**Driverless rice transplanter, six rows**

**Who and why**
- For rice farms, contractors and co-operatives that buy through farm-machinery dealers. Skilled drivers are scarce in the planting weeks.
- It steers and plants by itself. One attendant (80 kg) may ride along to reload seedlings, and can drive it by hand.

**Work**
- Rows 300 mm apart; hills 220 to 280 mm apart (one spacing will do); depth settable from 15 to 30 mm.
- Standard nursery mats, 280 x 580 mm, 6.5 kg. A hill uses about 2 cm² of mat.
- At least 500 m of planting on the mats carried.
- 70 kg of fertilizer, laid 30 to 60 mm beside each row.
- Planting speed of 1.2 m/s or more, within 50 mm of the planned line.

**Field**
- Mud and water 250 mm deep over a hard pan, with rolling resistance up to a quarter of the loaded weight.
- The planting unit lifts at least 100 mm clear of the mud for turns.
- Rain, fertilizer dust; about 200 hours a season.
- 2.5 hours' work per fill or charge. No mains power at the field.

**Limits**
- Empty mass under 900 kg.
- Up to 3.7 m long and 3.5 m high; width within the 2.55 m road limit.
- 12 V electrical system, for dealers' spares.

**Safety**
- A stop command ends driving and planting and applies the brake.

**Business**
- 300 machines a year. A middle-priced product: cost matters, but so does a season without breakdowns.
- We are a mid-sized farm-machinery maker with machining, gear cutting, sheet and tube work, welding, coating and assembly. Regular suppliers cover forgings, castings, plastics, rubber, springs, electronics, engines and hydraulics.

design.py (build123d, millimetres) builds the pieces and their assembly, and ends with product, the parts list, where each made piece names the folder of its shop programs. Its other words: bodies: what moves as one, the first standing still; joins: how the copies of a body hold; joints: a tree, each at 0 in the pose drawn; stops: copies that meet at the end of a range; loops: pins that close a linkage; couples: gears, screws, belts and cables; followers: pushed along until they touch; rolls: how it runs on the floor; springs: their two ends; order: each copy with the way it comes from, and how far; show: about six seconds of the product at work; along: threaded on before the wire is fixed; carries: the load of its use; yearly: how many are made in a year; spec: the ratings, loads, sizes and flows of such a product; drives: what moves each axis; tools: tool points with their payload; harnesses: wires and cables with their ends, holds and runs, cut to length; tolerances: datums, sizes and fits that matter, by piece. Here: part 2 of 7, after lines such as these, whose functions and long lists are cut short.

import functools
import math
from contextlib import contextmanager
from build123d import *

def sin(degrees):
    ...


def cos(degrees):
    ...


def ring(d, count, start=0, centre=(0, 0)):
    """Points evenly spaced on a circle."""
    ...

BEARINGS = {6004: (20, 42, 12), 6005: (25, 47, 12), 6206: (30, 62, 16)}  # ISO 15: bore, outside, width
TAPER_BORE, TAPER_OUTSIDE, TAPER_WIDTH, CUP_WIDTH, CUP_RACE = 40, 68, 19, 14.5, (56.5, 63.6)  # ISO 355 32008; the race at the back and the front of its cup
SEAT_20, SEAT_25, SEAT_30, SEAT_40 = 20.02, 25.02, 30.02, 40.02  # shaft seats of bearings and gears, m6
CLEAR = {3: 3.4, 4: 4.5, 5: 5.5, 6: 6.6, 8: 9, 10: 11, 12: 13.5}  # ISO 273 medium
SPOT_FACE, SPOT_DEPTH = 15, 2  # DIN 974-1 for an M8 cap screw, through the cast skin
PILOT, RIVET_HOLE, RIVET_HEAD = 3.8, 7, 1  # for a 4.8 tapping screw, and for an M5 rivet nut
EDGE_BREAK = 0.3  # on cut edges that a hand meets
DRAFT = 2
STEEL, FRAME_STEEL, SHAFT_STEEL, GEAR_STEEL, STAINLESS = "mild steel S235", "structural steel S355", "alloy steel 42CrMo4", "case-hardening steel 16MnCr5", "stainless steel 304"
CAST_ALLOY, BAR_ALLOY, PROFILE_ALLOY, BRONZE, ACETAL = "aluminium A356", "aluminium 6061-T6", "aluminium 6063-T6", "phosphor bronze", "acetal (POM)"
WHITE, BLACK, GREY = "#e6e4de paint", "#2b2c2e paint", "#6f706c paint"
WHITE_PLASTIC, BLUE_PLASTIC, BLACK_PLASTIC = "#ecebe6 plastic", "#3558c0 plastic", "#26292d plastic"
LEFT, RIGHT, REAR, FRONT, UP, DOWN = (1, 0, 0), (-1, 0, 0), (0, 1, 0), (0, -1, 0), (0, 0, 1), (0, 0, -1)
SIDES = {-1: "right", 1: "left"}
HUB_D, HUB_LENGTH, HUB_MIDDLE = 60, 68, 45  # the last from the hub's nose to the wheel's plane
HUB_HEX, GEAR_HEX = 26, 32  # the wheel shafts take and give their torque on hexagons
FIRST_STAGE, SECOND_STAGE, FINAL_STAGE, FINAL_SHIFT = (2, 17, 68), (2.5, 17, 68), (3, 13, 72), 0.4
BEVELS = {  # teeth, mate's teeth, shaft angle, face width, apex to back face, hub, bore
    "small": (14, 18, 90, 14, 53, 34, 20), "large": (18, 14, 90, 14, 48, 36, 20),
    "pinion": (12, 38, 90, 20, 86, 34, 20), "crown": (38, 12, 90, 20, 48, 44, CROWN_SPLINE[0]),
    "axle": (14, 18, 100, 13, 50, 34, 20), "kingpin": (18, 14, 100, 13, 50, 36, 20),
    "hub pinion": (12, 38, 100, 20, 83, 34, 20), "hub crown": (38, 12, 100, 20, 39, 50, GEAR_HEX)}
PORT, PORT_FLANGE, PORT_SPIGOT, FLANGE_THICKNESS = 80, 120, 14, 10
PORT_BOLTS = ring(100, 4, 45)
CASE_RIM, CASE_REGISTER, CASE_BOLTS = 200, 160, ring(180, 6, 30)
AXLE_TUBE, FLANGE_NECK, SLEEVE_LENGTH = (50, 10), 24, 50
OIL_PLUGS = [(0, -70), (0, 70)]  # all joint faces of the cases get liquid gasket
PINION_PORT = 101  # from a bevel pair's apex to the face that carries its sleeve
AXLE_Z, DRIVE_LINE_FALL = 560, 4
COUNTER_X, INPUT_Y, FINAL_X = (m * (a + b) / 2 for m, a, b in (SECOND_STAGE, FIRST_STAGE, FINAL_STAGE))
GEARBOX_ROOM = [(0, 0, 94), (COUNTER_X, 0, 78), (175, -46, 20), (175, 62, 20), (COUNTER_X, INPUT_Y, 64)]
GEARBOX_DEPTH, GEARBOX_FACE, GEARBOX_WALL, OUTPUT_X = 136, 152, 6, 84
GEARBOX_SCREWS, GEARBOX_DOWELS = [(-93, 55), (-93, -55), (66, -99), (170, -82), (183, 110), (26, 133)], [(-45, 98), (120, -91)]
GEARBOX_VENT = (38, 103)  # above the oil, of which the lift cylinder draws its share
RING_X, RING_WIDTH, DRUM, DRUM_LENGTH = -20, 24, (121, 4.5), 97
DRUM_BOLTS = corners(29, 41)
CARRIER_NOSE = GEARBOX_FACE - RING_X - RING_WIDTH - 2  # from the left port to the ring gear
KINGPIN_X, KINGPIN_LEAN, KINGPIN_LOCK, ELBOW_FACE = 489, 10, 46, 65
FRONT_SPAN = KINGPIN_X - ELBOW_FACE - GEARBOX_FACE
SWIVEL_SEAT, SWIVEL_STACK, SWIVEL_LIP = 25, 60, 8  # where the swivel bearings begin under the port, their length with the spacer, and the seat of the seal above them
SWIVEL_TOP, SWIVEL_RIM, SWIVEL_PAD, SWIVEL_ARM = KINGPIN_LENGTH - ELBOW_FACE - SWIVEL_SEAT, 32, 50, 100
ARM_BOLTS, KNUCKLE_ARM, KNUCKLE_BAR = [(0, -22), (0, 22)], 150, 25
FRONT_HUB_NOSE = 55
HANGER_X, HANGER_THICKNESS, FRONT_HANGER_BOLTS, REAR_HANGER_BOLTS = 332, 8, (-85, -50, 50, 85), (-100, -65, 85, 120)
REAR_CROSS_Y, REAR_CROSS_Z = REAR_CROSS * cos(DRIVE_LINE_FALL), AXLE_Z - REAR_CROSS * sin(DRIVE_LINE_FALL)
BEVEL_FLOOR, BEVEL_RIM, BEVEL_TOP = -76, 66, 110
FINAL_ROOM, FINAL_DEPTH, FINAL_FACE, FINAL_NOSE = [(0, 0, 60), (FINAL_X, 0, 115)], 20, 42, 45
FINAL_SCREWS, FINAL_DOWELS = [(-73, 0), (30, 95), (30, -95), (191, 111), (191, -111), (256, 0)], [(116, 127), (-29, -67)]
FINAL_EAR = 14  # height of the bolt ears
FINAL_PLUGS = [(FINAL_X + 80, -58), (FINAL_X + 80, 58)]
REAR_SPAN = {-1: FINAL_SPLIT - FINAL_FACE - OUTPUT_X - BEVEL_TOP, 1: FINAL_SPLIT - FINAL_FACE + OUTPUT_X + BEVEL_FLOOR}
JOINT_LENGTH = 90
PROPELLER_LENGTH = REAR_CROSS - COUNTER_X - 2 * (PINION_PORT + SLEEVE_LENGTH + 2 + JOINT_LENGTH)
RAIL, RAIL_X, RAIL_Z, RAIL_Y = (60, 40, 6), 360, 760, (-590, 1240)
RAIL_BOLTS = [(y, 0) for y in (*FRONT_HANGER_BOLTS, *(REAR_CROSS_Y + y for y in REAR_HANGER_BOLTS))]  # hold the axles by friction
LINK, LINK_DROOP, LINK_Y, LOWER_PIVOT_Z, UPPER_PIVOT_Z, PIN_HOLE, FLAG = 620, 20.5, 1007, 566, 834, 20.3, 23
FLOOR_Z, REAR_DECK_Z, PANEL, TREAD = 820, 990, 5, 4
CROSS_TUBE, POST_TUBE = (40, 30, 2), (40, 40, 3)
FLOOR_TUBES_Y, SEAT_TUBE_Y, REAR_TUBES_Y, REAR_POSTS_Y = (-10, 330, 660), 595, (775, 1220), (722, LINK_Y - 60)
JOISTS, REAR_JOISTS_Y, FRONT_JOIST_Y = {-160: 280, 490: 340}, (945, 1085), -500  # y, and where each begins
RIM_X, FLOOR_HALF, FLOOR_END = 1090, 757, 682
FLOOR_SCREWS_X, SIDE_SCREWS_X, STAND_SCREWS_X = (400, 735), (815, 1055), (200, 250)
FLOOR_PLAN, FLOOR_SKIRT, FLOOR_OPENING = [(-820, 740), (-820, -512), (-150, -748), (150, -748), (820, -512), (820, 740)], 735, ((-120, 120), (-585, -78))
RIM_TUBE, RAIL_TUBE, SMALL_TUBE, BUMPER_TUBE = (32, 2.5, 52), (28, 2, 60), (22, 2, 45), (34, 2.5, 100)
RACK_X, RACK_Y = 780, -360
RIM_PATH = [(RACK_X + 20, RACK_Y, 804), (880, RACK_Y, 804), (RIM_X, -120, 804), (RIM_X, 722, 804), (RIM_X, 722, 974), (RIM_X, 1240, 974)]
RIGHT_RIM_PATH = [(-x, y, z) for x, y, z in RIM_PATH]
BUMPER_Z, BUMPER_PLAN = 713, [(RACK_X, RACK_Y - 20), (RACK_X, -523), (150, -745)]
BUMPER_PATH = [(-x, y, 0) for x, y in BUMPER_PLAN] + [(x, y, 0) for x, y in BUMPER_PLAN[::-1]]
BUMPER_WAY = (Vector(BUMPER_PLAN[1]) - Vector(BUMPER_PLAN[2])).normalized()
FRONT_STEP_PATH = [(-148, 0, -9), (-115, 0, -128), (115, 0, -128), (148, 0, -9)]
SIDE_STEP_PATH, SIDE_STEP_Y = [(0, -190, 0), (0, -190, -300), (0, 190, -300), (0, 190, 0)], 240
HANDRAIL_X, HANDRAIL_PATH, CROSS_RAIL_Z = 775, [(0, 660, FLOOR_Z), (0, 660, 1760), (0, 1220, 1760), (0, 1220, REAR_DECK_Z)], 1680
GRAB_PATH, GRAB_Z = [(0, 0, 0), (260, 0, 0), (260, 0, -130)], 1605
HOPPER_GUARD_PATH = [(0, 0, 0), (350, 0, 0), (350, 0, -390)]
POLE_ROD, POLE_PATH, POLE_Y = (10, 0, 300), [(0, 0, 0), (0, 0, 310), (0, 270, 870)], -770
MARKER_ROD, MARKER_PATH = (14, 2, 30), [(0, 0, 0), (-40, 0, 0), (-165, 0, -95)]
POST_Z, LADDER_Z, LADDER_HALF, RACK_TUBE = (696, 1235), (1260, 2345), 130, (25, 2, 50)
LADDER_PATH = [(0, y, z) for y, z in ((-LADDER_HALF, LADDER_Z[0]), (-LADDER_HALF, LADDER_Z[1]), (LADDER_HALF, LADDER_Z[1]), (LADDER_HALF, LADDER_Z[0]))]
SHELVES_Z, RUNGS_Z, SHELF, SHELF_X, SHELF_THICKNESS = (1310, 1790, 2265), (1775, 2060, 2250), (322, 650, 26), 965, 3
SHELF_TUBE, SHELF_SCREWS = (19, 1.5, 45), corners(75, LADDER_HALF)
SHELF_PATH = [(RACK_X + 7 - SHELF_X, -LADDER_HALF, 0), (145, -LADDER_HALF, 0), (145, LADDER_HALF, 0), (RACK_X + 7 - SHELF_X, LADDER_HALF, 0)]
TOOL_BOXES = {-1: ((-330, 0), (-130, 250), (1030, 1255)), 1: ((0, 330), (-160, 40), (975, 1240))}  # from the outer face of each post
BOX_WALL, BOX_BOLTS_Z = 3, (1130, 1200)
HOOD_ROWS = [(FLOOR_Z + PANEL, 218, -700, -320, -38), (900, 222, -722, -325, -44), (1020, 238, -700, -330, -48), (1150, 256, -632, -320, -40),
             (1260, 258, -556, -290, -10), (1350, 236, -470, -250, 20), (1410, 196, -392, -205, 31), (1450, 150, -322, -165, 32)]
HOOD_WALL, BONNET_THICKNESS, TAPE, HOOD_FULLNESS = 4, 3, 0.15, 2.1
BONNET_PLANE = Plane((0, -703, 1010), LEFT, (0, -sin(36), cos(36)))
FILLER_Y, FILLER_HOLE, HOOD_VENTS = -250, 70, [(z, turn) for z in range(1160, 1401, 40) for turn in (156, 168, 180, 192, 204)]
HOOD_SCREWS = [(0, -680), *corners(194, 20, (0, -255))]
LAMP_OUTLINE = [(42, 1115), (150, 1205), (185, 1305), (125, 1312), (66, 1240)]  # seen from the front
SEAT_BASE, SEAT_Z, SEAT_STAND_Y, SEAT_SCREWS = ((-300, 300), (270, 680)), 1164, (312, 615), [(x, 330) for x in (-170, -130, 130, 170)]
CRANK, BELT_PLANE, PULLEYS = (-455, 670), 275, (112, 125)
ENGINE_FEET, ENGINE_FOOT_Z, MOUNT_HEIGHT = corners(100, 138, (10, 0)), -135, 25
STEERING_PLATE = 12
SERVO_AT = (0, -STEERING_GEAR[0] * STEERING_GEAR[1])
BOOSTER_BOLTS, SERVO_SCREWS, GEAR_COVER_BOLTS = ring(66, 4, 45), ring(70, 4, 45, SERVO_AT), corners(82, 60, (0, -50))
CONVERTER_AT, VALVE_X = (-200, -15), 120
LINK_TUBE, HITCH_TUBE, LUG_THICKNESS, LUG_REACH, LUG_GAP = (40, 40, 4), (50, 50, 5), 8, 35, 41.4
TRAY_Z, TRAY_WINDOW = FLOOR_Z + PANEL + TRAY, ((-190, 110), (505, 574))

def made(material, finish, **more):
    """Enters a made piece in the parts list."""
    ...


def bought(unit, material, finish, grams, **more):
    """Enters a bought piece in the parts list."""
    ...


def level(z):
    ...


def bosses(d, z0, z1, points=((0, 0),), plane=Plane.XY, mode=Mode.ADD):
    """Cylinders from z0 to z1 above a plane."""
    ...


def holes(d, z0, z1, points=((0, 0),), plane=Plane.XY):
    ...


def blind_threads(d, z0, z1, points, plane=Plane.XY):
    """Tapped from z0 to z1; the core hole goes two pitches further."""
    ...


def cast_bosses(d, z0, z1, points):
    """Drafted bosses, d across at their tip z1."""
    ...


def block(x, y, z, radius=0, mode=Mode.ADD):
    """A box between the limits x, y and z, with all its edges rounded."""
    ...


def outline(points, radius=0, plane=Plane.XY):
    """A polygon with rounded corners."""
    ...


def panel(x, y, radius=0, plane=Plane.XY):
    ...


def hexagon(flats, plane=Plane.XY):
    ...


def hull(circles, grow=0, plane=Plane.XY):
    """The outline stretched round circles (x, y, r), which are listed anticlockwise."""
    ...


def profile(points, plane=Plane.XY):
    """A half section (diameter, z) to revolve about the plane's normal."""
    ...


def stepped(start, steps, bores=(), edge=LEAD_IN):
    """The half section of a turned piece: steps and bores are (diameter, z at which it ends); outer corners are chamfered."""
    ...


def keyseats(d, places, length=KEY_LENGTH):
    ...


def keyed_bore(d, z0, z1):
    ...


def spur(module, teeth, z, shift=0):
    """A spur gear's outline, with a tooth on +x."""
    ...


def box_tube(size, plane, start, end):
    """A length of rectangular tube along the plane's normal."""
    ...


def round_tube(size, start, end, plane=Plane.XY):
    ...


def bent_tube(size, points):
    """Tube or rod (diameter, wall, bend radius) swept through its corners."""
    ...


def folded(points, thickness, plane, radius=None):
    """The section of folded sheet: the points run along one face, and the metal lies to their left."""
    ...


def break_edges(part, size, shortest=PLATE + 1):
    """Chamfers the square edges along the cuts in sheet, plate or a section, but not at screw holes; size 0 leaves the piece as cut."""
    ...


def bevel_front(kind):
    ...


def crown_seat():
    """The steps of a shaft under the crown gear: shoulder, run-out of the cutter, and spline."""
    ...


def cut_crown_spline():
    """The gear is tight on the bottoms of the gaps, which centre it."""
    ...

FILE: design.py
@made(STEEL, "blackened steel")
def make_differential_drum():
    with BuildPart() as part:
        round_tube(DRUM, -DRUM_LENGTH / 2, DRUM_LENGTH / 2 + 3)
        holes(19.9, -DRUM[0], DRUM[0], plane=Plane.YZ)
        holes(10, -DRUM[0], DRUM[0], plane=Plane.XZ)  # for the oil, and for the pin that locks the spider
    return part.part


@made(STEEL, "blackened steel")
def make_thrust_block():
    half = bevel_front("large") - 0.15
    with BuildPart() as part:
        revolve(stepped(-half, [(32, half)]))
        holes(20, -20, 20, plane=Plane.YZ)
        holes(5, -20, 20, plane=Plane.XZ)
    return part.part


@made(GEAR_STEEL, "blackened steel")
def make_spider_pin():
    with BuildPart() as part:
        bosses(19.94, -60, 60)
        holes(5, -10, 10, plane=Plane.XZ)
    return part.part


@made(STEEL, "blackened steel")
def make_spider_spacer():
    end = bevel_front("small") - 0.1
    with BuildPart() as part:
        revolve(stepped(16, [(27, end)], [(20.1, end)]))
    return part.part


@made(STEEL, "blackened steel")
def make_differential_plate():
    with BuildPart() as part:
        bosses(DRUM[0] + 5, 0, 8)
        holes(20.3, 0, 8)
        holes(CLEAR[8], 0, 8, DRUM_BOLTS)
        block((0, 13.5), (-4, 4), (0, 8), mode=Mode.SUBTRACT)  # lets the half shaft's key pass
    return part.part


@made(GEAR_STEEL, "blackened steel")
def make_final_pinion():
    with BuildPart() as part:
        extrude(spur(*FINAL_STAGE[:2], 0, FINAL_SHIFT), 30)
        keyed_bore(20, 0, 30)
    return part.part


@made(GEAR_STEEL, "blackened steel")
def make_final_gear():
    with BuildPart() as part:
        extrude(spur(FINAL_STAGE[0], FINAL_STAGE[2], 0, -FINAL_SHIFT), 26)
        extrude(hexagon(GEAR_HEX), 26, mode=Mode.SUBTRACT)
        holes(25, 0, 26, ring(150, 12) + ring(90, 6, 30))
    return part.part


@made(STEEL, "blackened steel")
def make_gear_spacer():
    with BuildPart() as part:
        revolve(stepped(0, [(39, 16)], [(30.2, 16)]))
    return part.part


# ======== Cast cases
def shell(room, depth, wall, ears, ear_d, ear_height, pads):
    """Half of a split case, open at z = 0: wall, bolt ears, and pads (d, top, points) on its back."""
    with BuildPart() as part:
        extrude(hull(room, wall), depth + wall, taper=DRAFT)
        fillet(part.faces().sort_by(Axis.Z)[-1].edges(), 3)
        cast_bosses(ear_d, 0, ear_height, ears)
        for d, top, points in pads:
            cast_bosses(d, depth, top, points)
        hollow = extrude(hull(room), depth, taper=DRAFT, mode=Mode.PRIVATE)
        add(hollow.fillet(2, hollow.faces().sort_by(Axis.Z)[-1].edges()), mode=Mode.SUBTRACT)
    return part.part


def break_pads(part):
    """Takes off the sharp rim that facing leaves on the pads of a case."""
    split(bisect_by=level(part.faces().sort_by(Axis.Z)[-1].center().Z - EDGE_BREAK), keep=Keep.BOTTOM)
    extrude(part.faces().group_by(Axis.Z)[-1], EDGE_BREAK, taper=45)


def port(plane, depth, through=False):
    """The standard port, sunk into a face."""
    holes(PORT, 0, -depth, plane=plane)
    if through:
        holes(8, 0, -depth, PORT_BOLTS, plane)
    else:
        blind_threads(8, 0, -17, PORT_BOLTS, plane)


@functools.cache
def gearbox_casting(side):
    with BuildPart() as part:
        add(shell(GEARBOX_ROOM, GEARBOX_DEPTH, GEARBOX_WALL, GEARBOX_SCREWS + GEARBOX_DOWELS, 24, 14, [(PORT_FLANGE, GEARBOX_FACE, [(0, 0), (COUNTER_X, INPUT_Y)]), *[(26, GEARBOX_FACE, [*OIL_PLUGS, GEARBOX_VENT])] * (side < 0)]))
        pad = outline([(-62, 0), (68, 0), (63, GEARBOX_DEPTH + GEARBOX_WALL), (-57, GEARBOX_DEPTH + GEARBOX_WALL)], 0, Plane.YZ.offset(COUNTER_X + PINION_PORT))
        add(extrude(pad, -20, mode=Mode.PRIVATE).split(Plane((196, 0, 0), z_dir=(cos(DRAFT), 0, sin(DRAFT)))))  # carries the output sleeve
        cast_bosses(58, GEARBOX_DEPTH + 1, GEARBOX_DEPTH - 12, [(COUNTER_X, 0)])
        if side < 0:
            mirror(about=Plane.XZ, mode=Mode.REPLACE)
    return part.part


def gearbox_half(side):
    with BuildPart() as part:
        add(gearbox_casting(side))
        break_pads(part)
        chamfer(part.faces().filter_by(Plane.YZ).sort_by(Axis.X)[-1].edges().sort_by(Axis.Z)[1:], EDGE_BREAK)
        for x, y in ((0, 0), (COUNTER_X, side * INPUT_Y)):
            port(Plane((x, y, GEARBOX_FACE)), GEARBOX_FACE - GEARBOX_DEPTH, True)
        port(Plane((COUNTER_X + PINION_PORT, 0, OUTPUT_X), UP, LEFT), 20, True)
        holes(BEARINGS[6004][1], GEARBOX_DEPTH - 12, GEARBOX_DEPTH, [(COUNTER_X, 0)])
        holes(34, GEARBOX_DEPTH, GEARBOX_DEPTH + 1, [(COUNTER_X, 0)])
        holes(CLEAR[8] if side > 0 else 8, 0, 14, [(x, side * y) for x, y in GEARBOX_SCREWS])
        holes(6, 0, 14, [(x, side * y) for x, y in GEARBOX_DOWELS])
        if side < 0:
            holes(10, GEARBOX_DEPTH, GEARBOX_FACE, [*OIL_PLUGS, (GEARBOX_VENT[0], side * GEARBOX_VENT[1])])
    return part.part


@made(CAST_ALLOY, BLACK)
def make_left_gearbox_half():
    return gearbox_half(1)


@made(CAST_ALLOY, BLACK)
def make_right_gearbox_half():
    return gearbox_half(-1)


def final_ears(outer):
    return FINAL_SCREWS + [(x, y if outer else -y) for x, y in FINAL_DOWELS]


@functools.cache
def final_casting(outer):
    pads = [(80, FINAL_NOSE + 11, [(FINAL_X, 0)])] if outer else [(PORT_FLANGE, FINAL_FACE, [(0, 0)]), (80, FINAL_FACE, [(FINAL_X, 0)]), (22, FINAL_FACE, FINAL_PLUGS)]
    return shell(FINAL_ROOM, FINAL_DEPTH, 5, final_ears(outer), 24, FINAL_EAR, pads)


@made(CAST_ALLOY, BLACK)
def make_final_drive_case():
    with BuildPart() as part:
        add(final_casting(False))
        break_pads(part)
        port(level(FINAL_FACE), FINAL_FACE - FINAL_DEPTH, True)
        holes(BEARINGS[6206][1], FINAL_DEPTH, FINAL_DEPTH + 16, [(FINAL_X, 0)])
        holes(50, FINAL_DEPTH, FINAL_DEPTH + 17, [(FINAL_X, 0)])
        holes(8, 0, FINAL_EAR, FINAL_SCREWS)
        holes(10, FINAL_DEPTH, FINAL_FACE, FINAL_PLUGS)
        holes(6, 0, FINAL_EAR, [(x, -y) for x, y in FINAL_DOWELS])
    return part.part


@made(CAST_ALLOY, BLACK)
def make_final_drive_cover():
    with BuildPart() as part:
        add(final_casting(True))
        holes(BEARINGS[6206][1], FINAL_DEPTH, FINAL_NOSE, [(FINAL_X, 0)])
        holes(55, FINAL_DEPTH, FINAL_NOSE + 11, [(FINAL_X, 0)])
        holes(CLEAR[8], 0, FINAL_EAR, FINAL_SCREWS)
        holes(SPOT_FACE, FINAL_EAR - SPOT_DEPTH, FINAL_EAR, FINAL_SCREWS)
        holes(6, 0, FINAL_EAR, FINAL_DOWELS)
    return part.part


# Cored cases are bodies of revolution about two axes in the parting plane y = 0: (plane, outside, room), each as (diameter, z).
ELBOW_PORTS = [Plane.XY, Plane.XY.rotated((0, 90 + KINGPIN_LEAN, 0))]
KINGPIN_PLANE = Plane.XY.rotated((0, 90 + KINGPIN_LEAN, 0))
ELBOW_SHAPE = [(ELBOW_PORTS[0], [(0, -49), (60, -47), (92, -28), (98, 30), (PORT_FLANGE, 41), (PORT_FLANGE, ELBOW_FACE), (0, ELBOW_FACE)], [(0, -42), (54, -40), (78, -25), (84, 30), (75, 40), (75, ELBOW_FACE), (0, ELBOW_FACE)]),
               (ELBOW_PORTS[1], [(0, -22), (84, -18), (101, 0), (101, 30), (PORT_FLANGE + 2, 41), (PORT_FLANGE + 2, ELBOW_FACE), (0, ELBOW_FACE)], [(0, -12), (76, -9), (88, 4), (88, 34), (75, 44), (75, ELBOW_FACE), (0, ELBOW_FACE)])]
SWIVEL_SHAPE = [(Plane.XY, [(0, -36), (64, -34), (84, -24), (160, -16), (178, -4), (180, 2), (CASE_RIM, 9), (CASE_RIM, SWIVEL_RIM), (0, SWIVEL_RIM)], [(0, -15), (60, -14), (152, -9), (166, 0), (166, 21), (155, 25), (155, SWIVEL_RIM), (0, SWIVEL_RIM)]),
                (KINGPIN_PLANE, [(0, 38), (64, 38), (84, 56), (84, SWIVEL_TOP + SWIVEL_LIP), (0, SWIVEL_TOP + SWIVEL_LIP)], [(0, 47), (52, 47), (61, 57), (62, SWIVEL_TOP + SWIVEL_LIP), (0, SWIVEL_TOP + SWIVEL_LIP)])]
BEVEL_SHAPE = [(Plane.XY, [(0, BEVEL_FLOOR), (PORT_FLANGE, BEVEL_FLOOR), (PORT_FLANGE + 4, -56), (150, -34), (178, 4), (178, 34), (CASE_RIM - 2, 43), (CASE_RIM - 2, BEVEL_RIM), (0, BEVEL_RIM)], [(0, BEVEL_FLOOR), (75, BEVEL_FLOOR), (75, -52), (112, -50), (138, -29), (165, 7), (165, 44), (155, 54), (155, BEVEL_RIM), (0, BEVEL_RIM)]),
               (Plane.XY.rotated((0, 90, 0)), [(0, 30), (96, 32), (96, 66), (PORT_FLANGE, 77), (PORT_FLANGE, PINION_PORT), (0, PINION_PORT)], [(0, 20), (75, 22), (75, PINION_PORT), (0, PINION_PORT)])]


def crossed(shape, which):
    """The outside (1) or the room (2) of a cored case."""
    with BuildPart() as part:
        for row in shape:
            revolve(profile(row[which], row[0]), Axis(row[0].origin, row[0].z_dir))
    return part.part


@made(CAST_ALLOY, BLACK)
def make_kingpin_case():
    with BuildPart() as part:
        add(crossed(ELBOW_SHAPE, 1))
        add(crossed(ELBOW_SHAPE, 2), mode=Mode.SUBTRACT)
        for plane in ELBOW_PORTS:
            port(plane.offset(ELBOW_FACE), 33)
    return part.part


def swivel_outside():
    with BuildPart() as part:
        add(crossed(SWIVEL_SHAPE, 1))
        pad = [(SWIVEL_ARM - 12, -33), (SWIVEL_ARM - 14, 0), (SWIVEL_ARM - 12, 33), (SWIVEL_ARM + 30, 33), (SWIVEL_ARM + 32, 0), (SWIVEL_ARM + 30, -33)]
        extrude(outline(pad, 0, Plane(KINGPIN_PLANE.origin, KINGPIN_PLANE.z_dir, KINGPIN_PLANE.x_dir)), SWIVEL_PAD)
    return part.part


@made(CAST_ALLOY, BLACK)
def make_swivel_case():
    pad = Plane(KINGPIN_PLANE.from_local_coords((SWIVEL_PAD, 0, SWIVEL_ARM)), KINGPIN_PLANE.z_dir, KINGPIN_PLANE.x_dir)
    with BuildPart() as part:
        add(swivel_outside())
        add(crossed(SWIVEL_SHAPE, 2), mode=Mode.SUBTRACT)
        holes(CASE_REGISTER, 21, SWIVEL_RIM + 5)
        holes(BEARINGS[6004][1], -26, -10)
        holes(34, -27, -10)
        blind_threads(8, SWIVEL_RIM, SWIVEL_RIM - 14, CASE_BOLTS)
        holes(TAPER_OUTSIDE, SWIVEL_TOP - SWIVEL_STACK + TAPER_WIDTH - CUP_WIDTH, SWIVEL_TOP + SWIVEL_LIP, plane=KINGPIN_PLANE)
        holes(65, SWIVEL_TOP - SWIVEL_STACK, SWIVEL_TOP, plane=KINGPIN_PLANE)  # clears the lower cage
        blind_threads(8, 0, -16, ARM_BOLTS, pad)
        holes(8, 0, -20, [(SWIVEL_TOP - SWIVEL_STACK / 2 - SWIVEL_ARM, 0)], pad)
    return part.part


@made(CAST_ALLOY, BLACK)
def make_bevel_case():
    with BuildPart() as part:
        add(crossed(BEVEL_SHAPE, 1))
        add(crossed(BEVEL_SHAPE, 2), mode=Mode.SUBTRACT)
        holes(CASE_REGISTER, 46, BEVEL_RIM)
        blind_threads(8, BEVEL_RIM, BEVEL_RIM - 14, CASE_BOLTS)
        port(Plane((0, 0, BEVEL_FLOOR), LEFT, DOWN), 27)
        port(Plane((PINION_PORT, 0, 0), UP, LEFT), 18)
    return part.part


@made(BAR_ALLOY, BLACK)
def make_bevel_case_cover():
    top = BEVEL_TOP - BEVEL_RIM
    with BuildPart() as part:
        revolve(stepped(-5, [(CASE_REGISTER - 0.1, 0), (CASE_RIM - 2, 8), (PORT_FLANGE, top)], [(PORT, top)]))
        holes(CLEAR[8], 0, 8, CASE_BOLTS)
        blind_threads(8, top, top - 17, PORT_BOLTS)
        holes(10, -5, 8, OIL_PLUGS)
    return part.part


@made(BAR_ALLOY, BLACK)
def make_swivel_cover():
    seat = FRONT_HUB_NOSE - SWIVEL_RIM
    with BuildPart() as part:
        revolve(stepped(-5, [(CASE_REGISTER - 0.1, 0), (CASE_RIM - 2, 8), (80, seat + 11)], [(BEARINGS[6206][1], seat), (55, seat + 11)]))
        holes(CLEAR[8], 0, 8, CASE_BOLTS)
        holes(10, -5, 8, [p[::-1] for p in OIL_PLUGS])
    return part.part


# ======== Axle tubes, sleeves and shafts
def flanged(neck, bores, reach=PORT_SPIGOT):
    """A turned piece that fits the standard port, with a 6004 seat in its spigot, or in a nose that reaches further in."""
    nose = [(54, -PORT_SPIGOT)] * (reach > PORT_SPIGOT)
    with BuildPart() as part:
        revolve(stepped(-reach, [*nose, (PORT - 0.06, 0), (PORT_FLANGE - 2, FLANGE_THICKNESS), *neck], [(BEARINGS[6004][1], BEARINGS[6004][2] - reach), *bores]))
        holes(CLEAR[8], 0, FLANGE_THICKNESS, PORT_BOLTS)
    return part.part


def tube_flange(reach):
    return flanged([(AXLE_TUBE[0], FLANGE_NECK), (AXLE_TUBE[0] - 2 * AXLE_TUBE[1] - 0.4, FLANGE_NECK + 6)], [(35, 21 - reach), (26.5, FLANGE_NECK + 6)], reach)


@made(FRAME_STEEL, BLACK)
def make_axle_flange():
    return tube_flange(PORT_SPIGOT)


@made(FRAME_STEEL, BLACK)
def make_carrier_flange():
    """Its nose holds the left half shaft's bearing next to the ring gear."""
    return tube_flange(CARRIER_NOSE)


@made(BAR_ALLOY, BLACK)
def make_pinion_sleeve():
    return flanged([(56, SLEEVE_LENGTH)], [(30, SLEEVE_LENGTH - 21), (35, SLEEVE_LENGTH - 12), (BEARINGS[6004][1], SLEEVE_LENGTH)])


@made("steel C45", "zinc steel")
def make_kingpin_sleeve():
    groove = SWIVEL_SEAT + SWIVEL_STACK
    with BuildPart() as part:
        add(flanged([(48, SWIVEL_SEAT), (SEAT_40, groove + 5)], [(30, 4), (25.96, groove + 5)]))
        revolve(profile([(37.5, groove), (42, groove), (42, groove + 1.85), (37.5, groove + 1.85)]), mode=Mode.SUBTRACT)  # DIN 471 groove
    return part.part


@made(STEEL, "blackened steel")
def make_swivel_spacer():
    """It lies between the backs of the cups, and is picked by length for 0 to 0.05 of end play."""
    length = SWIVEL_STACK - 2 * TAPER_WIDTH
    with BuildPart() as part:
        revolve(stepped(0, [(67.6, length / 2 - 4.2), (62, length / 2 + 4.2), (67.6, length)], [(54, length)], 0))  # the set screw of the swivel case enters the groove
    return part.part


SWIVEL_BEARING = f"taper roller bearing 32008, {TAPER_BORE} x {TAPER_OUTSIDE} x {TAPER_WIDTH}"


@bought(SWIVEL_BEARING, "bearing steel", "steel", 89)
def make_swivel_bearing_outer_ring():
    with BuildPart() as part:
        revolve(profile([(CUP_RACE[0], 0), (TAPER_OUTSIDE, 0), (TAPER_OUTSIDE, CUP_WIDTH), (CUP_RACE[1], CUP_WIDTH)]))
    return part.part


@bought(SWIVEL_BEARING, "bearing steel", "steel", 181)
def make_swivel_bearing_inner_ring():
    small, large = (d - 0.08 for d in CUP_RACE)
    with BuildPart() as part:
        round_tube((49, (49 - TAPER_BORE) / 2), 0, TAPER_WIDTH)
        revolve(profile([(48, 2), (small + (large - small) * 2 / CUP_WIDTH, 2), (large, CUP_WIDTH), (large, TAPER_WIDTH - 2), (55, TAPER_WIDTH - 2), (55, TAPER_WIDTH), (48, TAPER_WIDTH)]))
    return part.part


@bought("circlip DIN 471 40 x 1.75", "spring steel", "blackened steel", 6, flexible=True)
def make_kingpin_circlip():
    with BuildPart() as part:
        round_tube((47, 4.75), 0, 1.75)
        block((15, 25), (-2, 2), (0, 2), mode=Mode.SUBTRACT)
    return part.part


@bought("drawn cup needle bearing HK2016", "bearing steel", "steel", 16)
def make_needle_bearing():
    with BuildPart() as part:
        revolve(stepped(0, [(26, 16)], [(20.06, 16)]))
    return part.part


@bought("triple-lip mud shaft seal 40 x 55 x 7", "rubber NBR", "black rubber", 14)
def make_mud_seal():
    with BuildPart() as part:
        revolve(stepped(0, [(55, 7)], [(48, 4), (40, 7)]))
    return part.part


def shaft_seal(shaft, bore):
    with BuildPart() as part:
        revolve(stepped(0, [(bore, 7)], [(shaft + 5, 4), (shaft, 7)]))
    return part.part


@bought("shaft seal DIN 3760 25 x 35 x 7", "rubber NBR", "black rubber", 6)
def make_shaft_seal():
    return shaft_seal(25, 35)


@bought("shaft seal DIN 3760 20 x 30 x 7", "rubber NBR", "black rubber", 5)
def make_feed_shaft_seal():
    return shaft_seal(20, 30)


@bought(f"double-lip shaft seal 48 x {TAPER_OUTSIDE} x 7", "rubber NBR", "black rubber", 22)
def make_swivel_seal():
    return shaft_seal(48, TAPER_OUTSIDE)


def axle_tube(span):
    with BuildPart() as part:
        round_tube(AXLE_TUBE, FLANGE_NECK, span - FLANGE_NECK)
    return part.part


@made(FRAME_STEEL, BLACK)
def make_front_axle_tube():
    return axle_tube(FRONT_SPAN)


@made(FRAME_STEEL, BLACK)
def make_left_rear_axle_tube():
    return axle_tube(REAR_SPAN[1])


@made(FRAME_STEEL, BLACK)
def make_right_rear_axle_tube():
    return axle_tube(REAR_SPAN[-1])


@made(STEEL, BLACK)
def make_front_hanger():
    bolts = [(y, RAIL_Z - AXLE_Z) for y in FRONT_HANGER_BOLTS]
    with BuildPart() as part:
        extrude(hull([(0, 0, 38), (*bolts[-1], 20), (*bolts[0], 20)]), HANGER_THICKNESS)
        holes(AXLE_TUBE[0] + 0.3, 0, HANGER_THICKNESS)
        holes(CLEAR[10], 0, HANGER_THICKNESS, bolts)
    return part.part


@made(STEEL, BLACK)
def make_rear_hanger(edge=EDGE_BREAK):
    bolts, pivot = [(y, RAIL_Z - REAR_CROSS_Z) for y in REAR_HANGER_BOLTS], (LINK_Y - REAR_CROSS_Y, LOWER_PIVOT_Z - REAR_CROSS_Z)
    with BuildPart() as part:
        extrude(hull([(0, 0, 38), (*bolts[-1], 20), (*bolts[0], 20), (*pivot, 24)]), HANGER_THICKNESS)
        holes(AXLE_TUBE[0] + 0.3, 0, HANGER_THICKNESS)
        holes(CLEAR[10], 0, HANGER_THICKNESS, bolts)
        holes(PIN_HOLE, 0, HANGER_THICKNESS, [pivot])
        holes(6, 0, HANGER_THICKNESS, [(pivot[0] + FLAG, pivot[1])])
        break_edges(part, edge)
    return part.part


@made(STEEL, BLACK)
def make_link_ear():
    pivot = (LINK_Y - REAR_CROSS_Y, LOWER_PIVOT_Z - REAR_CROSS_Z)
    with BuildPart() as part:
        extrude(hull([(0, 0, 38), (*pivot, 24)]), HANGER_THICKNESS)
        holes(AXLE_TUBE[0] + 0.3, 0, HANGER_THICKNESS)
        holes(PIN_HOLE, 0, HANGER_THICKNESS, [pivot])
    return part.part


def keyed_shaft(start, shoulder, far_shoulder, end):
    """25 between its shoulders and 20 at both ends, each of which has a keyseat."""
    with BuildPart() as part:
        revolve(stepped(start, [(SEAT_20, shoulder), (25, far_shoulder), (SEAT_20, end)]))
        keyseats(20, (start + 12, end - 12))
    return part.part


DIFFERENTIAL_X = RING_X - DRUM_LENGTH / 2
SHAFTS = {  # start, shoulders and end, from the face of the inner port
    "Left front half shaft": (DIFFERENTIAL_X + 23 - GEARBOX_FACE, BEARINGS[6004][2] - CARRIER_NOSE, FRONT_SPAN + 2, FRONT_SPAN + 40),
    "Right front half shaft": (-DIFFERENTIAL_X + 23 - GEARBOX_FACE, -2, FRONT_SPAN + 2, FRONT_SPAN + 40),
    "Left rear half shaft": (-38, -2, REAR_SPAN[1] + 2, REAR_SPAN[1] + FINAL_FACE + 14),
    "Right rear half shaft": (-38, -2, REAR_SPAN[-1] + 2, REAR_SPAN[-1] + FINAL_FACE + 14),
    "Output shaft": (23 - PINION_PORT, -2, SLEEVE_LENGTH - 12, SLEEVE_LENGTH + 30),
    "Pinion shaft": (-41, -2, SLEEVE_LENGTH - 12, SLEEVE_LENGTH + 30),
    "Kingpin shaft": (-41, -2, 70, 117),
    "Propeller shaft": (-28, 0, PROPELLER_LENGTH, PROPELLER_LENGTH + 28)}


@made(SHAFT_STEEL, "blackened steel")
def make_left_front_half_shaft():
    return keyed_shaft(*SHAFTS["Left front half shaft"])


@made(SHAFT_STEEL, "blackened steel")
def make_right_front_half_shaft():
    return keyed_shaft(*SHAFTS["Right front half shaft"])


@made(SHAFT_STEEL, "blackened steel")
def make_left_rear_half_shaft():
    return keyed_shaft(*SHAFTS["Left rear half shaft"])


@made(SHAFT_STEEL, "blackened steel")
def make_right_rear_half_shaft():
    return keyed_shaft(*SHAFTS["Right rear half shaft"])


@made(SHAFT_STEEL, "blackened steel")
def make_output_shaft():
    return keyed_shaft(*SHAFTS["Output shaft"])


@made(SHAFT_STEEL, "blackened steel")
def make_pinion_shaft():
    return keyed_shaft(*SHAFTS["Pinion shaft"])


@made(GEAR_STEEL, "blackened steel")
def make_kingpin_shaft():
    return keyed_shaft(*SHAFTS["Kingpin shaft"])


@made(SHAFT_STEEL, "zinc steel")
def make_propeller_shaft():
    return keyed_shaft(*SHAFTS["Propeller shaft"])


@made(SHAFT_STEEL, "blackened steel")
def make_crown_shaft():
    with BuildPart() as part:
        revolve(stepped(-37, [(SEAT_20, -14), *crown_seat(), (SEAT_20, 71)]))
        cut_crown_spline()
        keyseats(20, (-25, 59))
    return part.part


WHEEL_SHAFTS = {  # start, steps up to the gear's collar, the gear's place, and the hub's nose
    "front": (-26, [(SEAT_20, -14), (26, 4)], (bevel_front("hub crown"), BEVELS["hub crown"][4]), FRONT_HUB_NOSE),
    "rear": (-FINAL_DEPTH - 16, [(SEAT_30, -FINAL_DEPTH)], (-13, 13), FINAL_NOSE)}


def wheel_shaft_blank(end):
    start, inner, gear, nose = WHEEL_SHAFTS[end]
    with BuildPart() as part:
        revolve(stepped(start, [*inner, (38, gear[1] - 0.5), (SEAT_30, nose + HUB_LENGTH - 6), (16.4, nose + HUB_LENGTH - 1), (20, nose + HUB_LENGTH + 30)]))
    return part.part


def wheel_shaft(end):
    _, _, gear, nose = WHEEL_SHAFTS[end]
    with BuildPart() as part:
        add(wheel_shaft_blank(end))
        for flats, z0, z1 in ((GEAR_HEX, *gear), (HUB_HEX, nose - 0.5, nose + HUB_LENGTH)):
            extrude(hexagon(50, level(z0)) - hexagon(flats - 0.1, level(z0)), z1 - z0, mode=Mode.SUBTRACT)
    return part.part


@made(SHAFT_STEEL, "zinc steel")
def make_front_wheel_shaft():
    return wheel_shaft("front")


@made(SHAFT_STEEL, "zinc steel")
def make_rear_wheel_shaft():
    return wheel_shaft("rear")


@made("steel C45", "zinc steel")
def make_knuckle_arm():
    with BuildPart() as part:
        block((-KNUCKLE_BAR / 2, KNUCKLE_BAR / 2), (-35, KNUCKLE_ARM + 15), (0, KNUCKLE_BAR))
        holes(CLEAR[8], 0, KNUCKLE_BAR, ARM_BOLTS)
        holes(12, -KNUCKLE_BAR, KNUCKLE_BAR, [(KNUCKLE_ARM, KNUCKLE_BAR / 2)], Plane.YZ)
    return part.part


@bought("self-releasing multi-plate side clutch, 120 N m, 20 mm keyed bores", "steel", "steel", 800)
def make_side_clutch():
    with BuildPart() as part:
        revolve(stepped(-23, [(40, -15), (68, 15), (40, 23)]))
        keyed_bore(20, -23, 23)
    return part.part


@bought("universal joint DIN 808, 20 mm keyed bores, with boot", "steel", "blackened steel", 600)
def make_universal_joint():
    with BuildPart() as part:
        revolve(stepped(0, [(38, 30), (46, 38), (42, 41), (48, 49), (42, 52), (46, 60), (38, JOINT_LENGTH)]))
        keyed_bore(20, 0, 29)
        keyed_bore(20, JOINT_LENGTH - 29, JOINT_LENGTH)
    return part.part


# ======== Frame
def both_sides(places, y=0):
    return [(side * x, y) for x in places for side in SIDES]


@made(STEEL, BLACK)
def make_frame_rail():
    with BuildPart() as part:
        box_tube(RAIL, Plane.ZX, *RAIL_Y)
        holes(CLEAR[10], -30, 30, RAIL_BOLTS, Plane.YZ)
    return part.part


def deck_tube(half, screws_x):
    with BuildPart() as part:
        add(cross_tube(CROSS_TUBE, half))
        holes(PILOT, 0, 20, both_sides(screws_x))
    return part.part


@made(FRAME_STEEL, WHITE)
def make_floor_tube():
    with BuildPart() as part:
        add(deck_tube(RIM_X - 9, FLOOR_SCREWS_X + SIDE_SCREWS_X + STAND_SCREWS_X))
        holes(RIM_TUBE[0], -CROSS_TUBE[0], CROSS_TUBE[0], both_sides([RIM_X], (CROSS_TUBE[1] - RIM_TUBE[0]) / 2), Plane.XZ)  # notched for the rims
    return part.part


@made(FRAME_STEEL, WHITE)
def make_step_tube():
    return deck_tube(RIM_X - RIM_TUBE[0] / 2, FLOOR_SCREWS_X + SIDE_SCREWS_X + STAND_SCREWS_X)


@made(STEEL, WHITE)
def make_seat_tube():
    return deck_tube(RAIL_X + 20, STAND_SCREWS_X)


@made(FRAME_STEEL, WHITE)
def make_outrigger():
    with BuildPart() as part:
        box_tube((*CROSS_TUBE[:2], 3), Plane.YZ, 230, RACK_X - POST_TUBE[0] / 2)
        holes(CLEAR[6], -20, 20, [(FLOOR_SCREWS_X[1], 0)])
    return part.part


def joist(length):
    with BuildPart() as part:
        box_tube((*CROSS_TUBE[:2], 3), Plane.YZ, 0, length)
    return part.part


@made(FRAME_STEEL, WHITE)
def make_side_joist():
    return joist(RIM_X - RIM_TUBE[0] / 2 - max(JOISTS.values()))


@made(FRAME_STEEL, WHITE)
def make_front_joist():
    return joist(300)


@made(FRAME_STEEL, WHITE)
def make_rear_joist():
    return cross_tube(CROSS_TUBE, FLOOR_HALF, EDGE_BREAK)


@made(STEEL, BLACK)
def make_rear_post():
    with BuildPart() as part:
        box_tube((40, 50, 3), Plane.XY, RAIL_Z + RAIL[0] / 2, REAR_DECK_Z - CROSS_TUBE[1] - POST_TUBE[1])
    return part.part


@made(STEEL, BLACK)
def make_upper_rail():
    with BuildPart() as part:
        box_tube(POST_TUBE, Plane.ZX, REAR_POSTS_Y[0] - 12, REAR_TUBES_Y[1] + 20)
    return part.part


@made(FRAME_STEEL, BLACK)
def make_lift_tube():
    with BuildPart() as part:
        add(cross_tube(HITCH_TUBE, RAIL_X - RAIL[1] / 2))
        holes(CLEAR[8], -30, 30, [(VALVE_X + x, 0) for x in (-48, 48)], Plane.XZ)
    return part.part


@made(STEEL, BLACK)
def make_bumper_stay():
    behind = Vector(-BUMPER_WAY.Y, BUMPER_WAY.X)
    with BuildPart() as part:
        box_tube((CROSS_TUBE[1], CROSS_TUBE[0], CROSS_TUBE[2]), Plane.ZX, -700, -520)
        split(bisect_by=Plane(Vector(BUMPER_PLAN[2]) + behind * (BUMPER_TUBE[0] / 2) - Vector(RAIL_X, 0), z_dir=behind))
    return part.part


def tube_piece(size, path):
    with BuildPart() as part:
        bent_tube(size, path)
    return part.part


@made(STEEL, WHITE)
def make_bumper():
    return tube_piece(BUMPER_TUBE, BUMPER_PATH)


@made(STEEL, WHITE)
def make_front_step():
    with BuildPart() as part:
        bent_tube(SMALL_TUBE, FRONT_STEP_PATH)
        holes(BUMPER_TUBE[0] + 0.5, -200, 200, plane=Plane.YZ)  # notched for the bumper
    return part.part


@made(STEEL, WHITE)
def make_side_step():
    return tube_piece(SMALL_TUBE, SIDE_STEP_PATH)


@made(STEEL, WHITE)
def make_left_deck_rim():
    return tube_piece(RIM_TUBE, RIM_PATH)


@made(STEEL, WHITE)
def make_right_deck_rim():
    return tube_piece(RIM_TUBE, RIGHT_RIM_PATH)


@made(STEEL, WHITE)
def make_deck_rung():
    with BuildPart() as part:
        round_tube(SMALL_TUBE, RAIL_X + RAIL[1] / 2, RIM_X - RIM_TUBE[0] / 2, Plane.YZ)
    return part.part


@made(FRAME_STEEL, WHITE)
def make_handrail():
    return tube_piece(RAIL_TUBE, HANDRAIL_PATH)


@made(STEEL, WHITE)
def make_cross_rail():
    with BuildPart() as part:
        round_tube(SMALL_TUBE, RAIL_TUBE[0] / 2 - HANDRAIL_X, HANDRAIL_X - RAIL_TUBE[0] / 2, Plane.YZ)
    return part.part


@made(STEEL, WHITE)
def make_grab_rail():
    return tube_piece(SMALL_TUBE, GRAB_PATH)


@made(STEEL, WHITE)
def make_notice_plate():
    with BuildPart() as part:
        extrude(panel((120, GRAB_PATH[1][0] - SMALL_TUBE[0] / 2), (-170, -60), 6, Plane.XZ), 1, both=True)
    return part.part


@made(STEEL, WHITE)
def make_hopper_guard():
    return tube_piece(SMALL_TUBE, HOPPER_GUARD_PATH)


@made(STEEL, WHITE)
def make_side_marker():
    return tube_piece(MARKER_ROD, MARKER_PATH)


@made(STEEL, BLACK)
def make_pole_socket():
    with BuildPart() as part:
        bosses(16, -35, 45)
        revolve(profile([(0, -3.06), (POLE_ROD[0] + 0.2, 0), (POLE_ROD[0] + 0.2, 45), (0, 45)]), mode=Mode.SUBTRACT)
        holes(5, 0, 10, [(0, 30)], Plane.XZ)
    return part.part


@made(STEEL, BLACK)
def make_centre_pole():
    return tube_piece(POLE_ROD, POLE_PATH)


@bought("push-on vinyl grip 10 x 110", "PVC", "#d8482a plastic", 22)
def make_pole_tip():
    with BuildPart() as part:
        revolve(stepped(-100, [(20, 10)], edge=3))
        holes(POLE_ROD[0] - 0.08, -100, 0)
    return part.part

@made(STEEL, BLACK)
def make_engine_cradle(edge=EDGE_BREAK):
    top, half, seat = RAIL_Z + 10 - CRANK[1], RAIL_X - RAIL[1] / 2, ENGINE_FOOT_Z - MOUNT_HEIGHT
    with BuildPart() as part:
        extrude(folded([(-half, top), (-half, 20), (-200, seat - 4), (220, seat - 4), (half, -60), (half, top)], 4, Plane.XZ.offset(-175)), 340)
        extrude([hull([(x, y - 10, CLEAR[8] / 2), (x, y + 20, CLEAR[8] / 2)], 0, level(seat)).face() for x, y in ENGINE_FEET], -4, mode=Mode.SUBTRACT)  # slots to fit and tension the belt
        extrude(panel((-120, 140), (-85, 85), 25, level(seat)), -4, mode=Mode.SUBTRACT)
        break_edges(part, edge)
    return part.part


@made(STEEL, BLACK)
def make_steering_plate():
    half = RAIL_X - RAIL[1] / 2
    with BuildPart() as part:
        extrude(outline([(-half, 35), (-half, -55), (-140, -55), (-95, -140), (95, -140), (140, -55), (half, -55), (half, 35), (60, 50), (-60, 50)]), STEERING_PLATE)
        holes(40, 0, STEERING_PLATE, [(0, 0), SERVO_AT])
        holes(CLEAR[8], 0, STEERING_PLATE, BOOSTER_BOLTS)
        holes(CLEAR[5], 0, STEERING_PLATE, SERVO_SCREWS)
        holes(8, 0, STEERING_PLATE, GEAR_COVER_BOLTS)
        holes(5, 0, STEERING_PLATE, [(CONVERTER_AT[0] + x, CONVERTER_AT[1]) for x in (-58, 58)])
    return part.part


# ======== Decks
@functools.cache
def floor_form(wall=0):
    """The outside of the floor, or with wall the tool under it."""
    with BuildPart() as part:
        with BuildSketch(level(FLOOR_SKIRT - 50)) as plan:
            add(outline(FLOOR_PLAN))
            fillet(plan.vertices().sort_by(Axis.Y)[2:], 60)
            fillet(plan.vertices().sort_by(Axis.Y)[:2], 150)
            offset(amount=17 - wall / cos(18))
        extrude(amount=FLOOR_Z + PANEL - wall - FLOOR_SKIRT + 50, taper=18)
        fillet(part.faces().sort_by(Axis.Z)[-1].edges(), 25 - wall)
    return part.part


OUTRIGGER_SCREWS = both_sides(FLOOR_SCREWS_X[1:], RACK_Y)
FLOOR_SCREWS = [p for y in (FLOOR_TUBES_Y[0], FLOOR_TUBES_Y[2]) for p in both_sides(FLOOR_SCREWS_X[1:], y)] + both_sides(FLOOR_SCREWS_X[:1], FLOOR_TUBES_Y[2])
STAND_SCREWS, TRAY_SCREWS = ([p for y in (FLOOR_TUBES_Y[1], SEAT_TUBE_Y) for p in both_sides([x], y)] for x in STAND_SCREWS_X[::-1])
SIDE_SCREWS = [(x, y) for x in SIDE_SCREWS_X for y in FLOOR_TUBES_Y[::2]]
REAR_DECK_SCREWS = [p for y in REAR_TUBES_Y for p in both_sides(FLOOR_SCREWS_X[1:], y)]
BLOWER_SCREWS, STOP_BOX_SCREWS = ([(x, y) for x in (STAND_SCREWS_X[1], FLOOR_SCREWS_X[0])] for y in REAR_TUBES_Y[::-1])


@made("ASA", WHITE_PLASTIC)
def make_floor_panel():
    with BuildPart() as part:
        add(floor_form())
        add(floor_form(PANEL), mode=Mode.SUBTRACT)
        block((-FLOOR_HALF, FLOOR_HALF), (-800, FLOOR_END), (FLOOR_SKIRT, 900), mode=Mode.INTERSECT)
        extrude(panel(*FLOOR_OPENING, 45, level(FLOOR_Z)), PANEL, mode=Mode.SUBTRACT)
        extrude(panel(*TRAY_WINDOW, 12, level(FLOOR_Z)), PANEL, mode=Mode.SUBTRACT)
        holes(7, FLOOR_Z, 900, FLOOR_SCREWS + OUTRIGGER_SCREWS + STAND_SCREWS + TRAY_SCREWS)
        holes(CLEAR[5], FLOOR_Z, 900, HOOD_SCREWS)
    return part.part


@made("ASA", WHITE_PLASTIC)
def make_side_deck():
    with BuildPart() as part:
        extrude(outline([(FLOOR_HALF + 3, RACK_Y + 28), (900, RACK_Y + 28), (RIM_X, -115), (RIM_X, FLOOR_END - 11), (798, FLOOR_END - 11), (798, 636), (FLOOR_HALF + 3, 636)], 6), PANEL / 2, both=True)
        holes(7, -PANEL, PANEL, SIDE_SCREWS)
    return part.part


def tread(points, slots):
    """A rubber mat with drain slots."""
    with BuildPart() as part:
        extrude(outline(points, 20), TREAD / 2, both=True)
        with BuildSketch():
            with Locations(*slots):
                SlotOverall(130, 12)
        extrude(amount=TREAD, both=True, mode=Mode.SUBTRACT)
    return part.part


@made("rubber EPDM", "#6670b8 rubber")
def make_floor_tread():
    return tread([(250, -600), (705, -450), (705, 630), (325, 630), (325, 240), (10, 240), (10, 10), (250, -60)], [(x, y) for x in (420, 600) for y in range(-400, 600, 70)])


@made("rubber EPDM", "#4f5aa8 rubber")
def make_side_tread():
    return tread([(835, -290), (900, -290), (1040, -125), (1040, 635), (835, 635)], [(937, y) for y in range(-120, 600, 70)])


def rear_deck_section(wall=0):
    return outline([(FLOOR_END - 7 + wall, FLOOR_Z - 60), (FLOOR_END + 8 + wall, REAR_DECK_Z + PANEL - wall), (1300, REAR_DECK_Z + PANEL - wall), (1320, FLOOR_Z - 60)], 25 - wall, Plane.YZ)


@functools.cache
def rear_deck_form(wall=0):
    with BuildPart() as part:
        extrude(rear_deck_section(wall), FLOOR_HALF + 20, both=True)
        split(bisect_by=level(FLOOR_Z - 10))
    return part.part


@made("ASA", WHITE_PLASTIC)
def make_rear_deck():
    with BuildPart() as part:
        add(rear_deck_form())
        add(rear_deck_form(PANEL), mode=Mode.SUBTRACT)
        block((-FLOOR_HALF, FLOOR_HALF), (0, REAR_TUBES_Y[1] + 22), (FLOOR_Z + PANEL + 1, 1100), mode=Mode.INTERSECT)
        holes(7, REAR_DECK_Z, 1100, REAR_DECK_SCREWS + BLOWER_SCREWS + STOP_BOX_SCREWS)
        holes(40, REAR_DECK_Z, 1100, both_sides([480], 860))
    return part.part


# ======== Hood
def hood_point(z, turn):
    """A point of the hood's skin; turn goes round from the nose."""
    def smooth(column):
        k = min(max(sum(row[0] <= z for row in HOOD_ROWS) - 1, 0), len(HOOD_ROWS) - 2)
        slope = lambda i: (lambda a, b: (b[column] - a[column]) / (b[0] - a[0]))(HOOD_ROWS[max(i - 1, 0)], HOOD_ROWS[min(i + 1, len(HOOD_ROWS) - 1)])
        h = HOOD_ROWS[k + 1][0] - HOOD_ROWS[k][0]
        t = (z - HOOD_ROWS[k][0]) / h
        return (1 - t) ** 2 * ((1 + 2 * t) * HOOD_ROWS[k][column] + t * h * slope(k)) + t * t * ((3 - 2 * t) * HOOD_ROWS[k + 1][column] + (t - 1) * h * slope(k + 1))
    half, front, middle, rear = map(smooth, (1, 2, 3, 4))
    power = HOOD_FULLNESS + 0.2 * (1 - cos(turn))
    full = (abs(sin(turn)) ** power + abs(cos(turn)) ** power) ** (-1 / power)
    along = cos(turn) * full
    return Vector(half * sin(turn) * full, middle - (rear - front) / 2 * along + ((rear + front) / 2 - middle) * along ** 2, z)


def hood_normal(z, turn):
    return (hood_point(z, turn + 1) - hood_point(z, turn - 1)).cross(hood_point(z + 1, turn) - hood_point(z - 1, turn)).normalized()


def lamp_socket(side):
    return Plane(hood_point(1285, side * 32), z_dir=hood_normal(1285, side * 32))


def hood_section(z, grow):
    points = []
    for turn in range(186, 546, 12):
        normal = hood_normal(z, turn)
        points.append(hood_point(z, turn) + Vector(normal.X, normal.Y) * (grow / (1 - normal.Z ** 2)))
    return Wire([Edge.make_spline(points, periodic=True, parameters=list(range(len(points) + 1)))])


@functools.cache
def hood_body(grow=0):
    low, high = HOOD_ROWS[0][0], HOOD_ROWS[-1][0]
    skin = Solid.make_loft([hood_section(low + (high - low) * k / 22, grow) for k in range(-2, 25)])
    body = skin.split(level(low - grow)).split(level(high + grow), Keep.BOTTOM)
    for end, radius in ((0, 7), (-1, 14)):
        body = body.fillet(radius + grow, body.faces().filter_by(Plane.XY).sort_by(Axis.Z)[end].edges())
    return body


@made("PA6", WHITE_PLASTIC)
def make_hood():
    foot = HOOD_ROWS[0][0]
    with BuildPart() as part:
        add(hood_body())
        holes(RIVET_HOLE, foot, foot + 6, HOOD_SCREWS)
        add(hood_body(-HOOD_WALL), mode=Mode.SUBTRACT)
        for side in SIDES:
            holes(20, -8, 2, plane=lamp_socket(side))
        with Locations(*[Plane(hood_point(*at), z_dir=hood_normal(*at)) for at in HOOD_VENTS]):
            Cylinder(12, 16, mode=Mode.SUBTRACT)  # the engine's warm air leaves here
        holes(FILLER_HOLE, HOOD_ROWS[-1][0] - 6, HOOD_ROWS[-1][0], [(0, FILLER_Y)])
        extrude(outline([(-75, -650), (75, -650), (180, -440), (180, -200), (95, -72), (-95, -72), (-180, -200), (-180, -440)], 40, level(foot)), 6, mode=Mode.SUBTRACT)
        extrude(panel((-20, 20), (-48, -2), 19, level(HOOD_ROWS[-1][0])), -6, mode=Mode.SUBTRACT)
    return part.part


@functools.cache
def bonnet_form(grow):
    """The hood above the bonnet's edge, in that edge's plane."""
    with BuildPart() as part:
        add(BONNET_PLANE.to_local_coords(hood_body(grow)))
        split(bisect_by=level(-10))
    return part.part


@made("ASA", BLUE_PLASTIC)
def make_bonnet():
    with BuildPart() as part:
        add(bonnet_form(TAPE + BONNET_THICKNESS))
        split(bisect_by=Plane.XY)
        add(bonnet_form(TAPE), mode=Mode.SUBTRACT)
        for side in SIDES:
            holes(20, -3, 6, plane=Plane(BONNET_PLANE.location.inverse() * lamp_socket(side).location))
        holes(FILLER_HOLE, -3, 6, plane=Plane(BONNET_PLANE.location.inverse() * Pos(0, FILLER_Y, HOOD_ROWS[-1][0])))
    return part.part


def headlamp(side):
    with BuildPart() as part:
        extrude(outline([(side * x, z) for x, z in LAMP_OUTLINE], 9, Plane.XZ.offset(330)), 420)
        add(hood_body(BONNET_THICKNESS + 7), mode=Mode.INTERSECT)
        add(hood_body(BONNET_THICKNESS + 2 * TAPE), mode=Mode.SUBTRACT)
        bosses(19, -14, 6, plane=lamp_socket(side))
    return part.part


@bought("surface LED headlamp 12 V 10 W, left", "PC", "#eef3f8 plastic", 160)
def make_left_headlamp():
    return headlamp(1)


@bought("surface LED headlamp 12 V 10 W, right", "PC", "#eef3f8 plastic", 160)
def make_right_headlamp():
    return headlamp(-1)


# ======== Seat
@made(STEEL, BLACK)
def make_seat_stand():
    low, high = FLOOR_Z + PANEL, SEAT_Z - HOOD_WALL - 4
    with BuildPart() as part:
        extrude(folded([(-268, low), (-230, low), (-205, high), (205, high), (230, low), (268, low)], 4, Plane.XZ.offset(-SEAT_STAND_Y[1])), SEAT_STAND_Y[1] - SEAT_STAND_Y[0])
        holes(CLEAR[5], low, low + 4, STAND_SCREWS)
        holes(16.3, high, high + 4, SEAT_SCREWS)
    return part.part


@made(STEEL, BLACK)
def make_seat_boss():
    """Reaches through the plastic base, so that the seat is bolted steel on steel."""
    with BuildPart() as part:
        bosses(16, -20, 0)
        blind_threads(6, 0, -12, [(0, 0)])
    return part.part


@functools.cache
def seat_base_body(wall=0):
    (x0, x1), (y0, y1) = SEAT_BASE
    with BuildPart() as part:
        extrude(panel((x0 + wall, x1 - wall), (y0 + wall, y1 - 8 - wall), 55 - wall, level(FLOOR_Z + PANEL + wall)), SEAT_Z - FLOOR_Z - PANEL - 2 * wall, taper=2)
        fillet(part.faces().sort_by(Axis.Z)[-1].edges(), 28 - wall)
        fillet(part.faces().sort_by(Axis.Z)[0].edges(), 8 - wall)
    return part.part


@made("HDPE", WHITE_PLASTIC)
def make_seat_base():
    with BuildPart() as part:
        add(seat_base_body())
        extrude(panel((-278, 278), (292, 650), 35, level(FLOOR_Z)), 12, mode=Mode.SUBTRACT)
        add(seat_base_body(HOOD_WALL), mode=Mode.SUBTRACT)
        holes(19, SEAT_Z - 6, SEAT_Z, SEAT_SCREWS)
        holes(RIVET_HOLE, -6, 0, both_sides([135]), FASCIA)
        holes(94, -6, 0, both_sides([62]), FASCIA)  # behind the fascia: they let the electronics' heat out
    return part.part


FASCIA = Plane((0, SEAT_BASE[1][0] + 225 * sin(2), FLOOR_Z + PANEL + 225 * cos(2)), LEFT, (0, -cos(2), sin(2)))


@made("ASA", "#2f427c plastic")
def make_seat_fascia():
    with BuildPart() as part:
        extrude(panel((-155, 155), (-52, 52), 18), 4)
        with BuildSketch():
            with GridLocations(120, 26, 2, 3):
                SlotOverall(100, 7)
        extrude(amount=4, mode=Mode.SUBTRACT)
        holes(CLEAR[5], 0, 4, both_sides([135]))
    return part.part


@bought("vinyl pan seat with slide rails", "foam", "#4b5058 plastic", 6500)
def make_seat():
    with BuildPart() as part:
        block((-220, 220), (350, 760), (18, 110), 38)
        for side in SIDES:
            block((side * 115, side * 185), (318, 620), (0, 3))
            block((side * 130, side * 170), (380, 620), (3, 24))
            block((side * 165, side * 232), (400, 740), (50, 135), 30)
        back = extrude(outline([(-215, 0), (215, 0), (200, 400), (-200, 400)], 85, Plane((0, 770, 60), LEFT, (0, -cos(10), sin(10)))), 85, mode=Mode.PRIVATE)
        add(back.fillet(28, [e for f in back.faces().sort_by(SortBy.AREA)[-2:] for e in f.edges()]))
        holes(CLEAR[6], 0, 3, SEAT_SCREWS)
    return part.part


# ======== Racks, arch and antennas
@made(STEEL, WHITE)
def make_rack_post():
    with BuildPart() as part:
        box_tube((*POST_TUBE[:2], 2.3), Plane.XY, *POST_Z)
        break_edges(part, EDGE_BREAK)
        holes(CLEAR[8], -30, 30, [(0, z) for z in BOX_BOLTS_Z], Plane.YZ)
    return part.part


@made(STEEL, WHITE)
def make_rack_stub():
    with BuildPart() as part:
        box_tube((35, 35, 3), Plane.XY, POST_Z[1] - 135, POST_Z[1] + 5)
        holes(CLEAR[8], -30, 30, [(0, z) for z in BOX_BOLTS_Z], Plane.YZ)
    return part.part


@made(STEEL, WHITE)
def make_rack_foot():
    with BuildPart() as part:
        box_tube((20, 40, 2.5), Plane.ZX, -LADDER_HALF - 20, LADDER_HALF + 20)
    return part.part


@made(STEEL, WHITE)
def make_rack_ladder():
    return tube_piece(RACK_TUBE, LADDER_PATH)


@made(STEEL, WHITE)
def make_rack_rung():
    with BuildPart() as part:
        round_tube(SMALL_TUBE, RACK_TUBE[0] / 2 - LADDER_HALF, LADDER_HALF - RACK_TUBE[0] / 2, Plane.XZ)
    return part.part


@made(STEEL, WHITE)
def make_shelf_bracket():
    with BuildPart() as part:
        bent_tube(SHELF_TUBE, SHELF_PATH)
        holes(PILOT, 0, 12, SHELF_SCREWS)
        holes(RACK_TUBE[0], -12, 12, [(RACK_X - SHELF_X, side * LADDER_HALF) for side in SIDES])  # notched for the ladder
    return part.part


@functools.cache
def tray_form(width, length, depth, grow):
    """The inside of an upturned tray whose floor lies on z = 0, or with grow its outside."""
    spread = grow / cos(8) + (depth + 6) * sin(8) / cos(8)
    with BuildPart() as part:
        extrude(panel((-width / 2 - spread, width / 2 + spread), (-length / 2 - spread, length / 2 + spread), 26 + spread, level(-depth - 6)), depth + 6 + grow, taper=8)
        fillet(part.faces().sort_by(Axis.Z)[-1].edges(), 4 + grow)
    return part.part


@made("ASA", WHITE_PLASTIC)
def make_shelf():
    with BuildPart() as part:
        add(tray_form(*SHELF, SHELF_THICKNESS))
        split(bisect_by=level(-SHELF[2]))
        add(tray_form(*SHELF, 0), mode=Mode.SUBTRACT)
        with BuildSketch():
            with GridLocations(145, 228, 2, 3):
                RectangleRounded(105, 125, 15)
        extrude(amount=SHELF_THICKNESS, mode=Mode.SUBTRACT)
        holes(6, 0, SHELF_THICKNESS, SHELF_SCREWS)
    return part.part


@functools.cache
def tool_box_body(side, wall=0):
    with BuildPart() as part:
        block(*[(a + wall, b - wall) for a, b in TOOL_BOXES[side]], 16 - wall)
    return part.part


def tool_box(side):
    (x0, x1), (y0, y1), (bottom, top) = TOOL_BOXES[side]
    with BuildPart() as part:
        add(tool_box_body(side))
        extrude(panel((x0 + 24, x1 - 24), (y0 + 24, y1 - 24), 20, level(top)), -6, mode=Mode.SUBTRACT)
        add(tool_box_body(side, BOX_WALL), mode=Mode.SUBTRACT)
        holes(CLEAR[8], 0, side * 6, [(0, z) for z in BOX_BOLTS_Z], Plane.YZ)
        holes(CLEAR[8], bottom, bottom + 6, [((x0 + x1) / 2, (y0 + y1) / 2)])  # drain
    return part.part


@made("HDPE", WHITE_PLASTIC)
def make_right_tool_box():
    return tool_box(-1)
